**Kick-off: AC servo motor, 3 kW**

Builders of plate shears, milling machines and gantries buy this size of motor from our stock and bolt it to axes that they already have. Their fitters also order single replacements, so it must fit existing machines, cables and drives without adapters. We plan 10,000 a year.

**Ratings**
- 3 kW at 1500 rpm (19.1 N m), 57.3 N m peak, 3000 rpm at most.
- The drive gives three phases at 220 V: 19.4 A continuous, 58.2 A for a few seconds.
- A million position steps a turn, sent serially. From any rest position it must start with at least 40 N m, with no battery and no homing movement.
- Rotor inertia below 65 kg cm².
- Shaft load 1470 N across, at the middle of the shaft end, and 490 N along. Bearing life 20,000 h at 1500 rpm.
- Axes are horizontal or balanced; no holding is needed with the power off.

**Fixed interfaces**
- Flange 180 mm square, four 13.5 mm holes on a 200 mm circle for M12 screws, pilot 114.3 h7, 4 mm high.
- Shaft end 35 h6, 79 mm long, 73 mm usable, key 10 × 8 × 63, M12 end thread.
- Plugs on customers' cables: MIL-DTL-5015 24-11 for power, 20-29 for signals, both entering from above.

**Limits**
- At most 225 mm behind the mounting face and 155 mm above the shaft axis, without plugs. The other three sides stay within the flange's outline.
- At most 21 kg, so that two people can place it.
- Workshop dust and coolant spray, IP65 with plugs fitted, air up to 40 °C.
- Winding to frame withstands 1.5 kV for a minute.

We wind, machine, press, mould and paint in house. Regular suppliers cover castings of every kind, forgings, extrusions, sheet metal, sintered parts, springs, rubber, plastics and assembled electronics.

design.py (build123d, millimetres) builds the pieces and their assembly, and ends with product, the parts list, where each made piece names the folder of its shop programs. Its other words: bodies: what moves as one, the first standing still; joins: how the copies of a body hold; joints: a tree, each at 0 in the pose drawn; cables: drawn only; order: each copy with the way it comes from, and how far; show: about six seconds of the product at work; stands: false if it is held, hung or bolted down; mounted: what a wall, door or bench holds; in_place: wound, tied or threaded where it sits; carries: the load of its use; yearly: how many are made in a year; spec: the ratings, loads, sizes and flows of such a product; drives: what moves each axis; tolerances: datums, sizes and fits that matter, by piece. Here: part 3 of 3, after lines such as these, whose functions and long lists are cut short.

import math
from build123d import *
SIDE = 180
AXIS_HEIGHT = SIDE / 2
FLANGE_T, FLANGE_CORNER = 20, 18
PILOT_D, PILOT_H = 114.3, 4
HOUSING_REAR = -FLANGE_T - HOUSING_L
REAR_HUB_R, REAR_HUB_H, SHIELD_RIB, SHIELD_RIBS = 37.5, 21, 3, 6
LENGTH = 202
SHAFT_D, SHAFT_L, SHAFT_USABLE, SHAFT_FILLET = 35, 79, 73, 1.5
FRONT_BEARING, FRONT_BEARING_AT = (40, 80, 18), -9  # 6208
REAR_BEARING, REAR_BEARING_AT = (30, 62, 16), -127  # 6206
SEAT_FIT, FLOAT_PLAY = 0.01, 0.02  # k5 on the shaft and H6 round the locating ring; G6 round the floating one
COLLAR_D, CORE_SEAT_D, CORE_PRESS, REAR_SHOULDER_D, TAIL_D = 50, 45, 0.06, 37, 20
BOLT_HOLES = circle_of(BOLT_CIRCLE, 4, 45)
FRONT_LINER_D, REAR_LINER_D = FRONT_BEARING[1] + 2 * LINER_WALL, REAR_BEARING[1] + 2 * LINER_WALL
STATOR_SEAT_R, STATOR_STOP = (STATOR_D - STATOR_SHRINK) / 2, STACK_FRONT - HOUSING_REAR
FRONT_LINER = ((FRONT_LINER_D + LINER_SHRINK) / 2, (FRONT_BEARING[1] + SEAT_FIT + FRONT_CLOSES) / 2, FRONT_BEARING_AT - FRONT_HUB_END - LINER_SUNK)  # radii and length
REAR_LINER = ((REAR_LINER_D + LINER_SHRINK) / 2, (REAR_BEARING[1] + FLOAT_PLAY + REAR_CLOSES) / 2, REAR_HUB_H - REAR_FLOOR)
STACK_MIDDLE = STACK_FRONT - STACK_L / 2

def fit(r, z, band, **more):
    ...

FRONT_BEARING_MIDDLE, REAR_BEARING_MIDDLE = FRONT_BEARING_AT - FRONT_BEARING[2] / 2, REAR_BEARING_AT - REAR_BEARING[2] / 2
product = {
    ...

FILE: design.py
    # The faces that the customer's machine meets, and the seats of stator, liners and bearings
    "tolerances": {
        "Front flange": {"datums": [[0, SIDE / 2 - 10, 0], [0, PILOT_D / 2, PILOT_H / 2], [*BOLT_HOLES[0], -FLANGE_T / 2]],
                         "features": [{"at": [0, PILOT_D / 2, PILOT_H / 2], "size": "h7", "ra": 1.6}, *[{"at": [x, y, -FLANGE_T / 2], "size": "H12", "position": 0.5} for x, y in BOLT_HOLES],
                                      fit(FRONT_LINER_D / 2, FRONT_BEARING_MIDDLE, "JS6")]},
        "Rear shield": {"features": [fit(REAR_LINER_D / 2, REAR_HUB_H / 2, "JS6")]},
        "Housing": {"features": [fit(STATOR_SEAT_R, STACK_MIDDLE - HOUSING_REAR, "JS7")]},
        **{name: {"features": [fit(r, length / 2, "js6"), fit(bore, length / 2, "JS6")]} for name, (r, bore, length) in (("Front liner", FRONT_LINER), ("Rear liner", REAR_LINER))},
        "Shaft": {"features": [fit(SHAFT_D / 2, SHAFT_L / 2, "h6", ra=0.8), fit((CORE_SEAT_D + CORE_PRESS) / 2, STACK_MIDDLE, "js6"),
                               fit((FRONT_BEARING[0] + SEAT_FIT) / 2, FRONT_BEARING_MIDDLE, "js5"), fit((REAR_BEARING[0] + SEAT_FIT) / 2, REAR_BEARING_MIDDLE, "js5")]},
    },
    "stands": False,
    "mounted": ["Front flange-1"],
    "carries": [{"on": ["Shaft-1"], "newtons": 1470}],
    "spec": {
        "size": [SHAFT_L + LENGTH, SIDE, None], "grams": 18500, "volts": 220, "watts": 3000, "ip": 65, "rpm": 3000,
        "mates": [["Front flange-1", "PCD 200"], ["Shaft-1", "M12"]],
        "loads": [{"on": "Shaft-1", "newtons": 490, "way": [-1, 0, 0], "at": [SHAFT_L, 0, AXIS_HEIGHT]}, {"joint": "shaft", "newton_metres": 57.3}],
    },
}
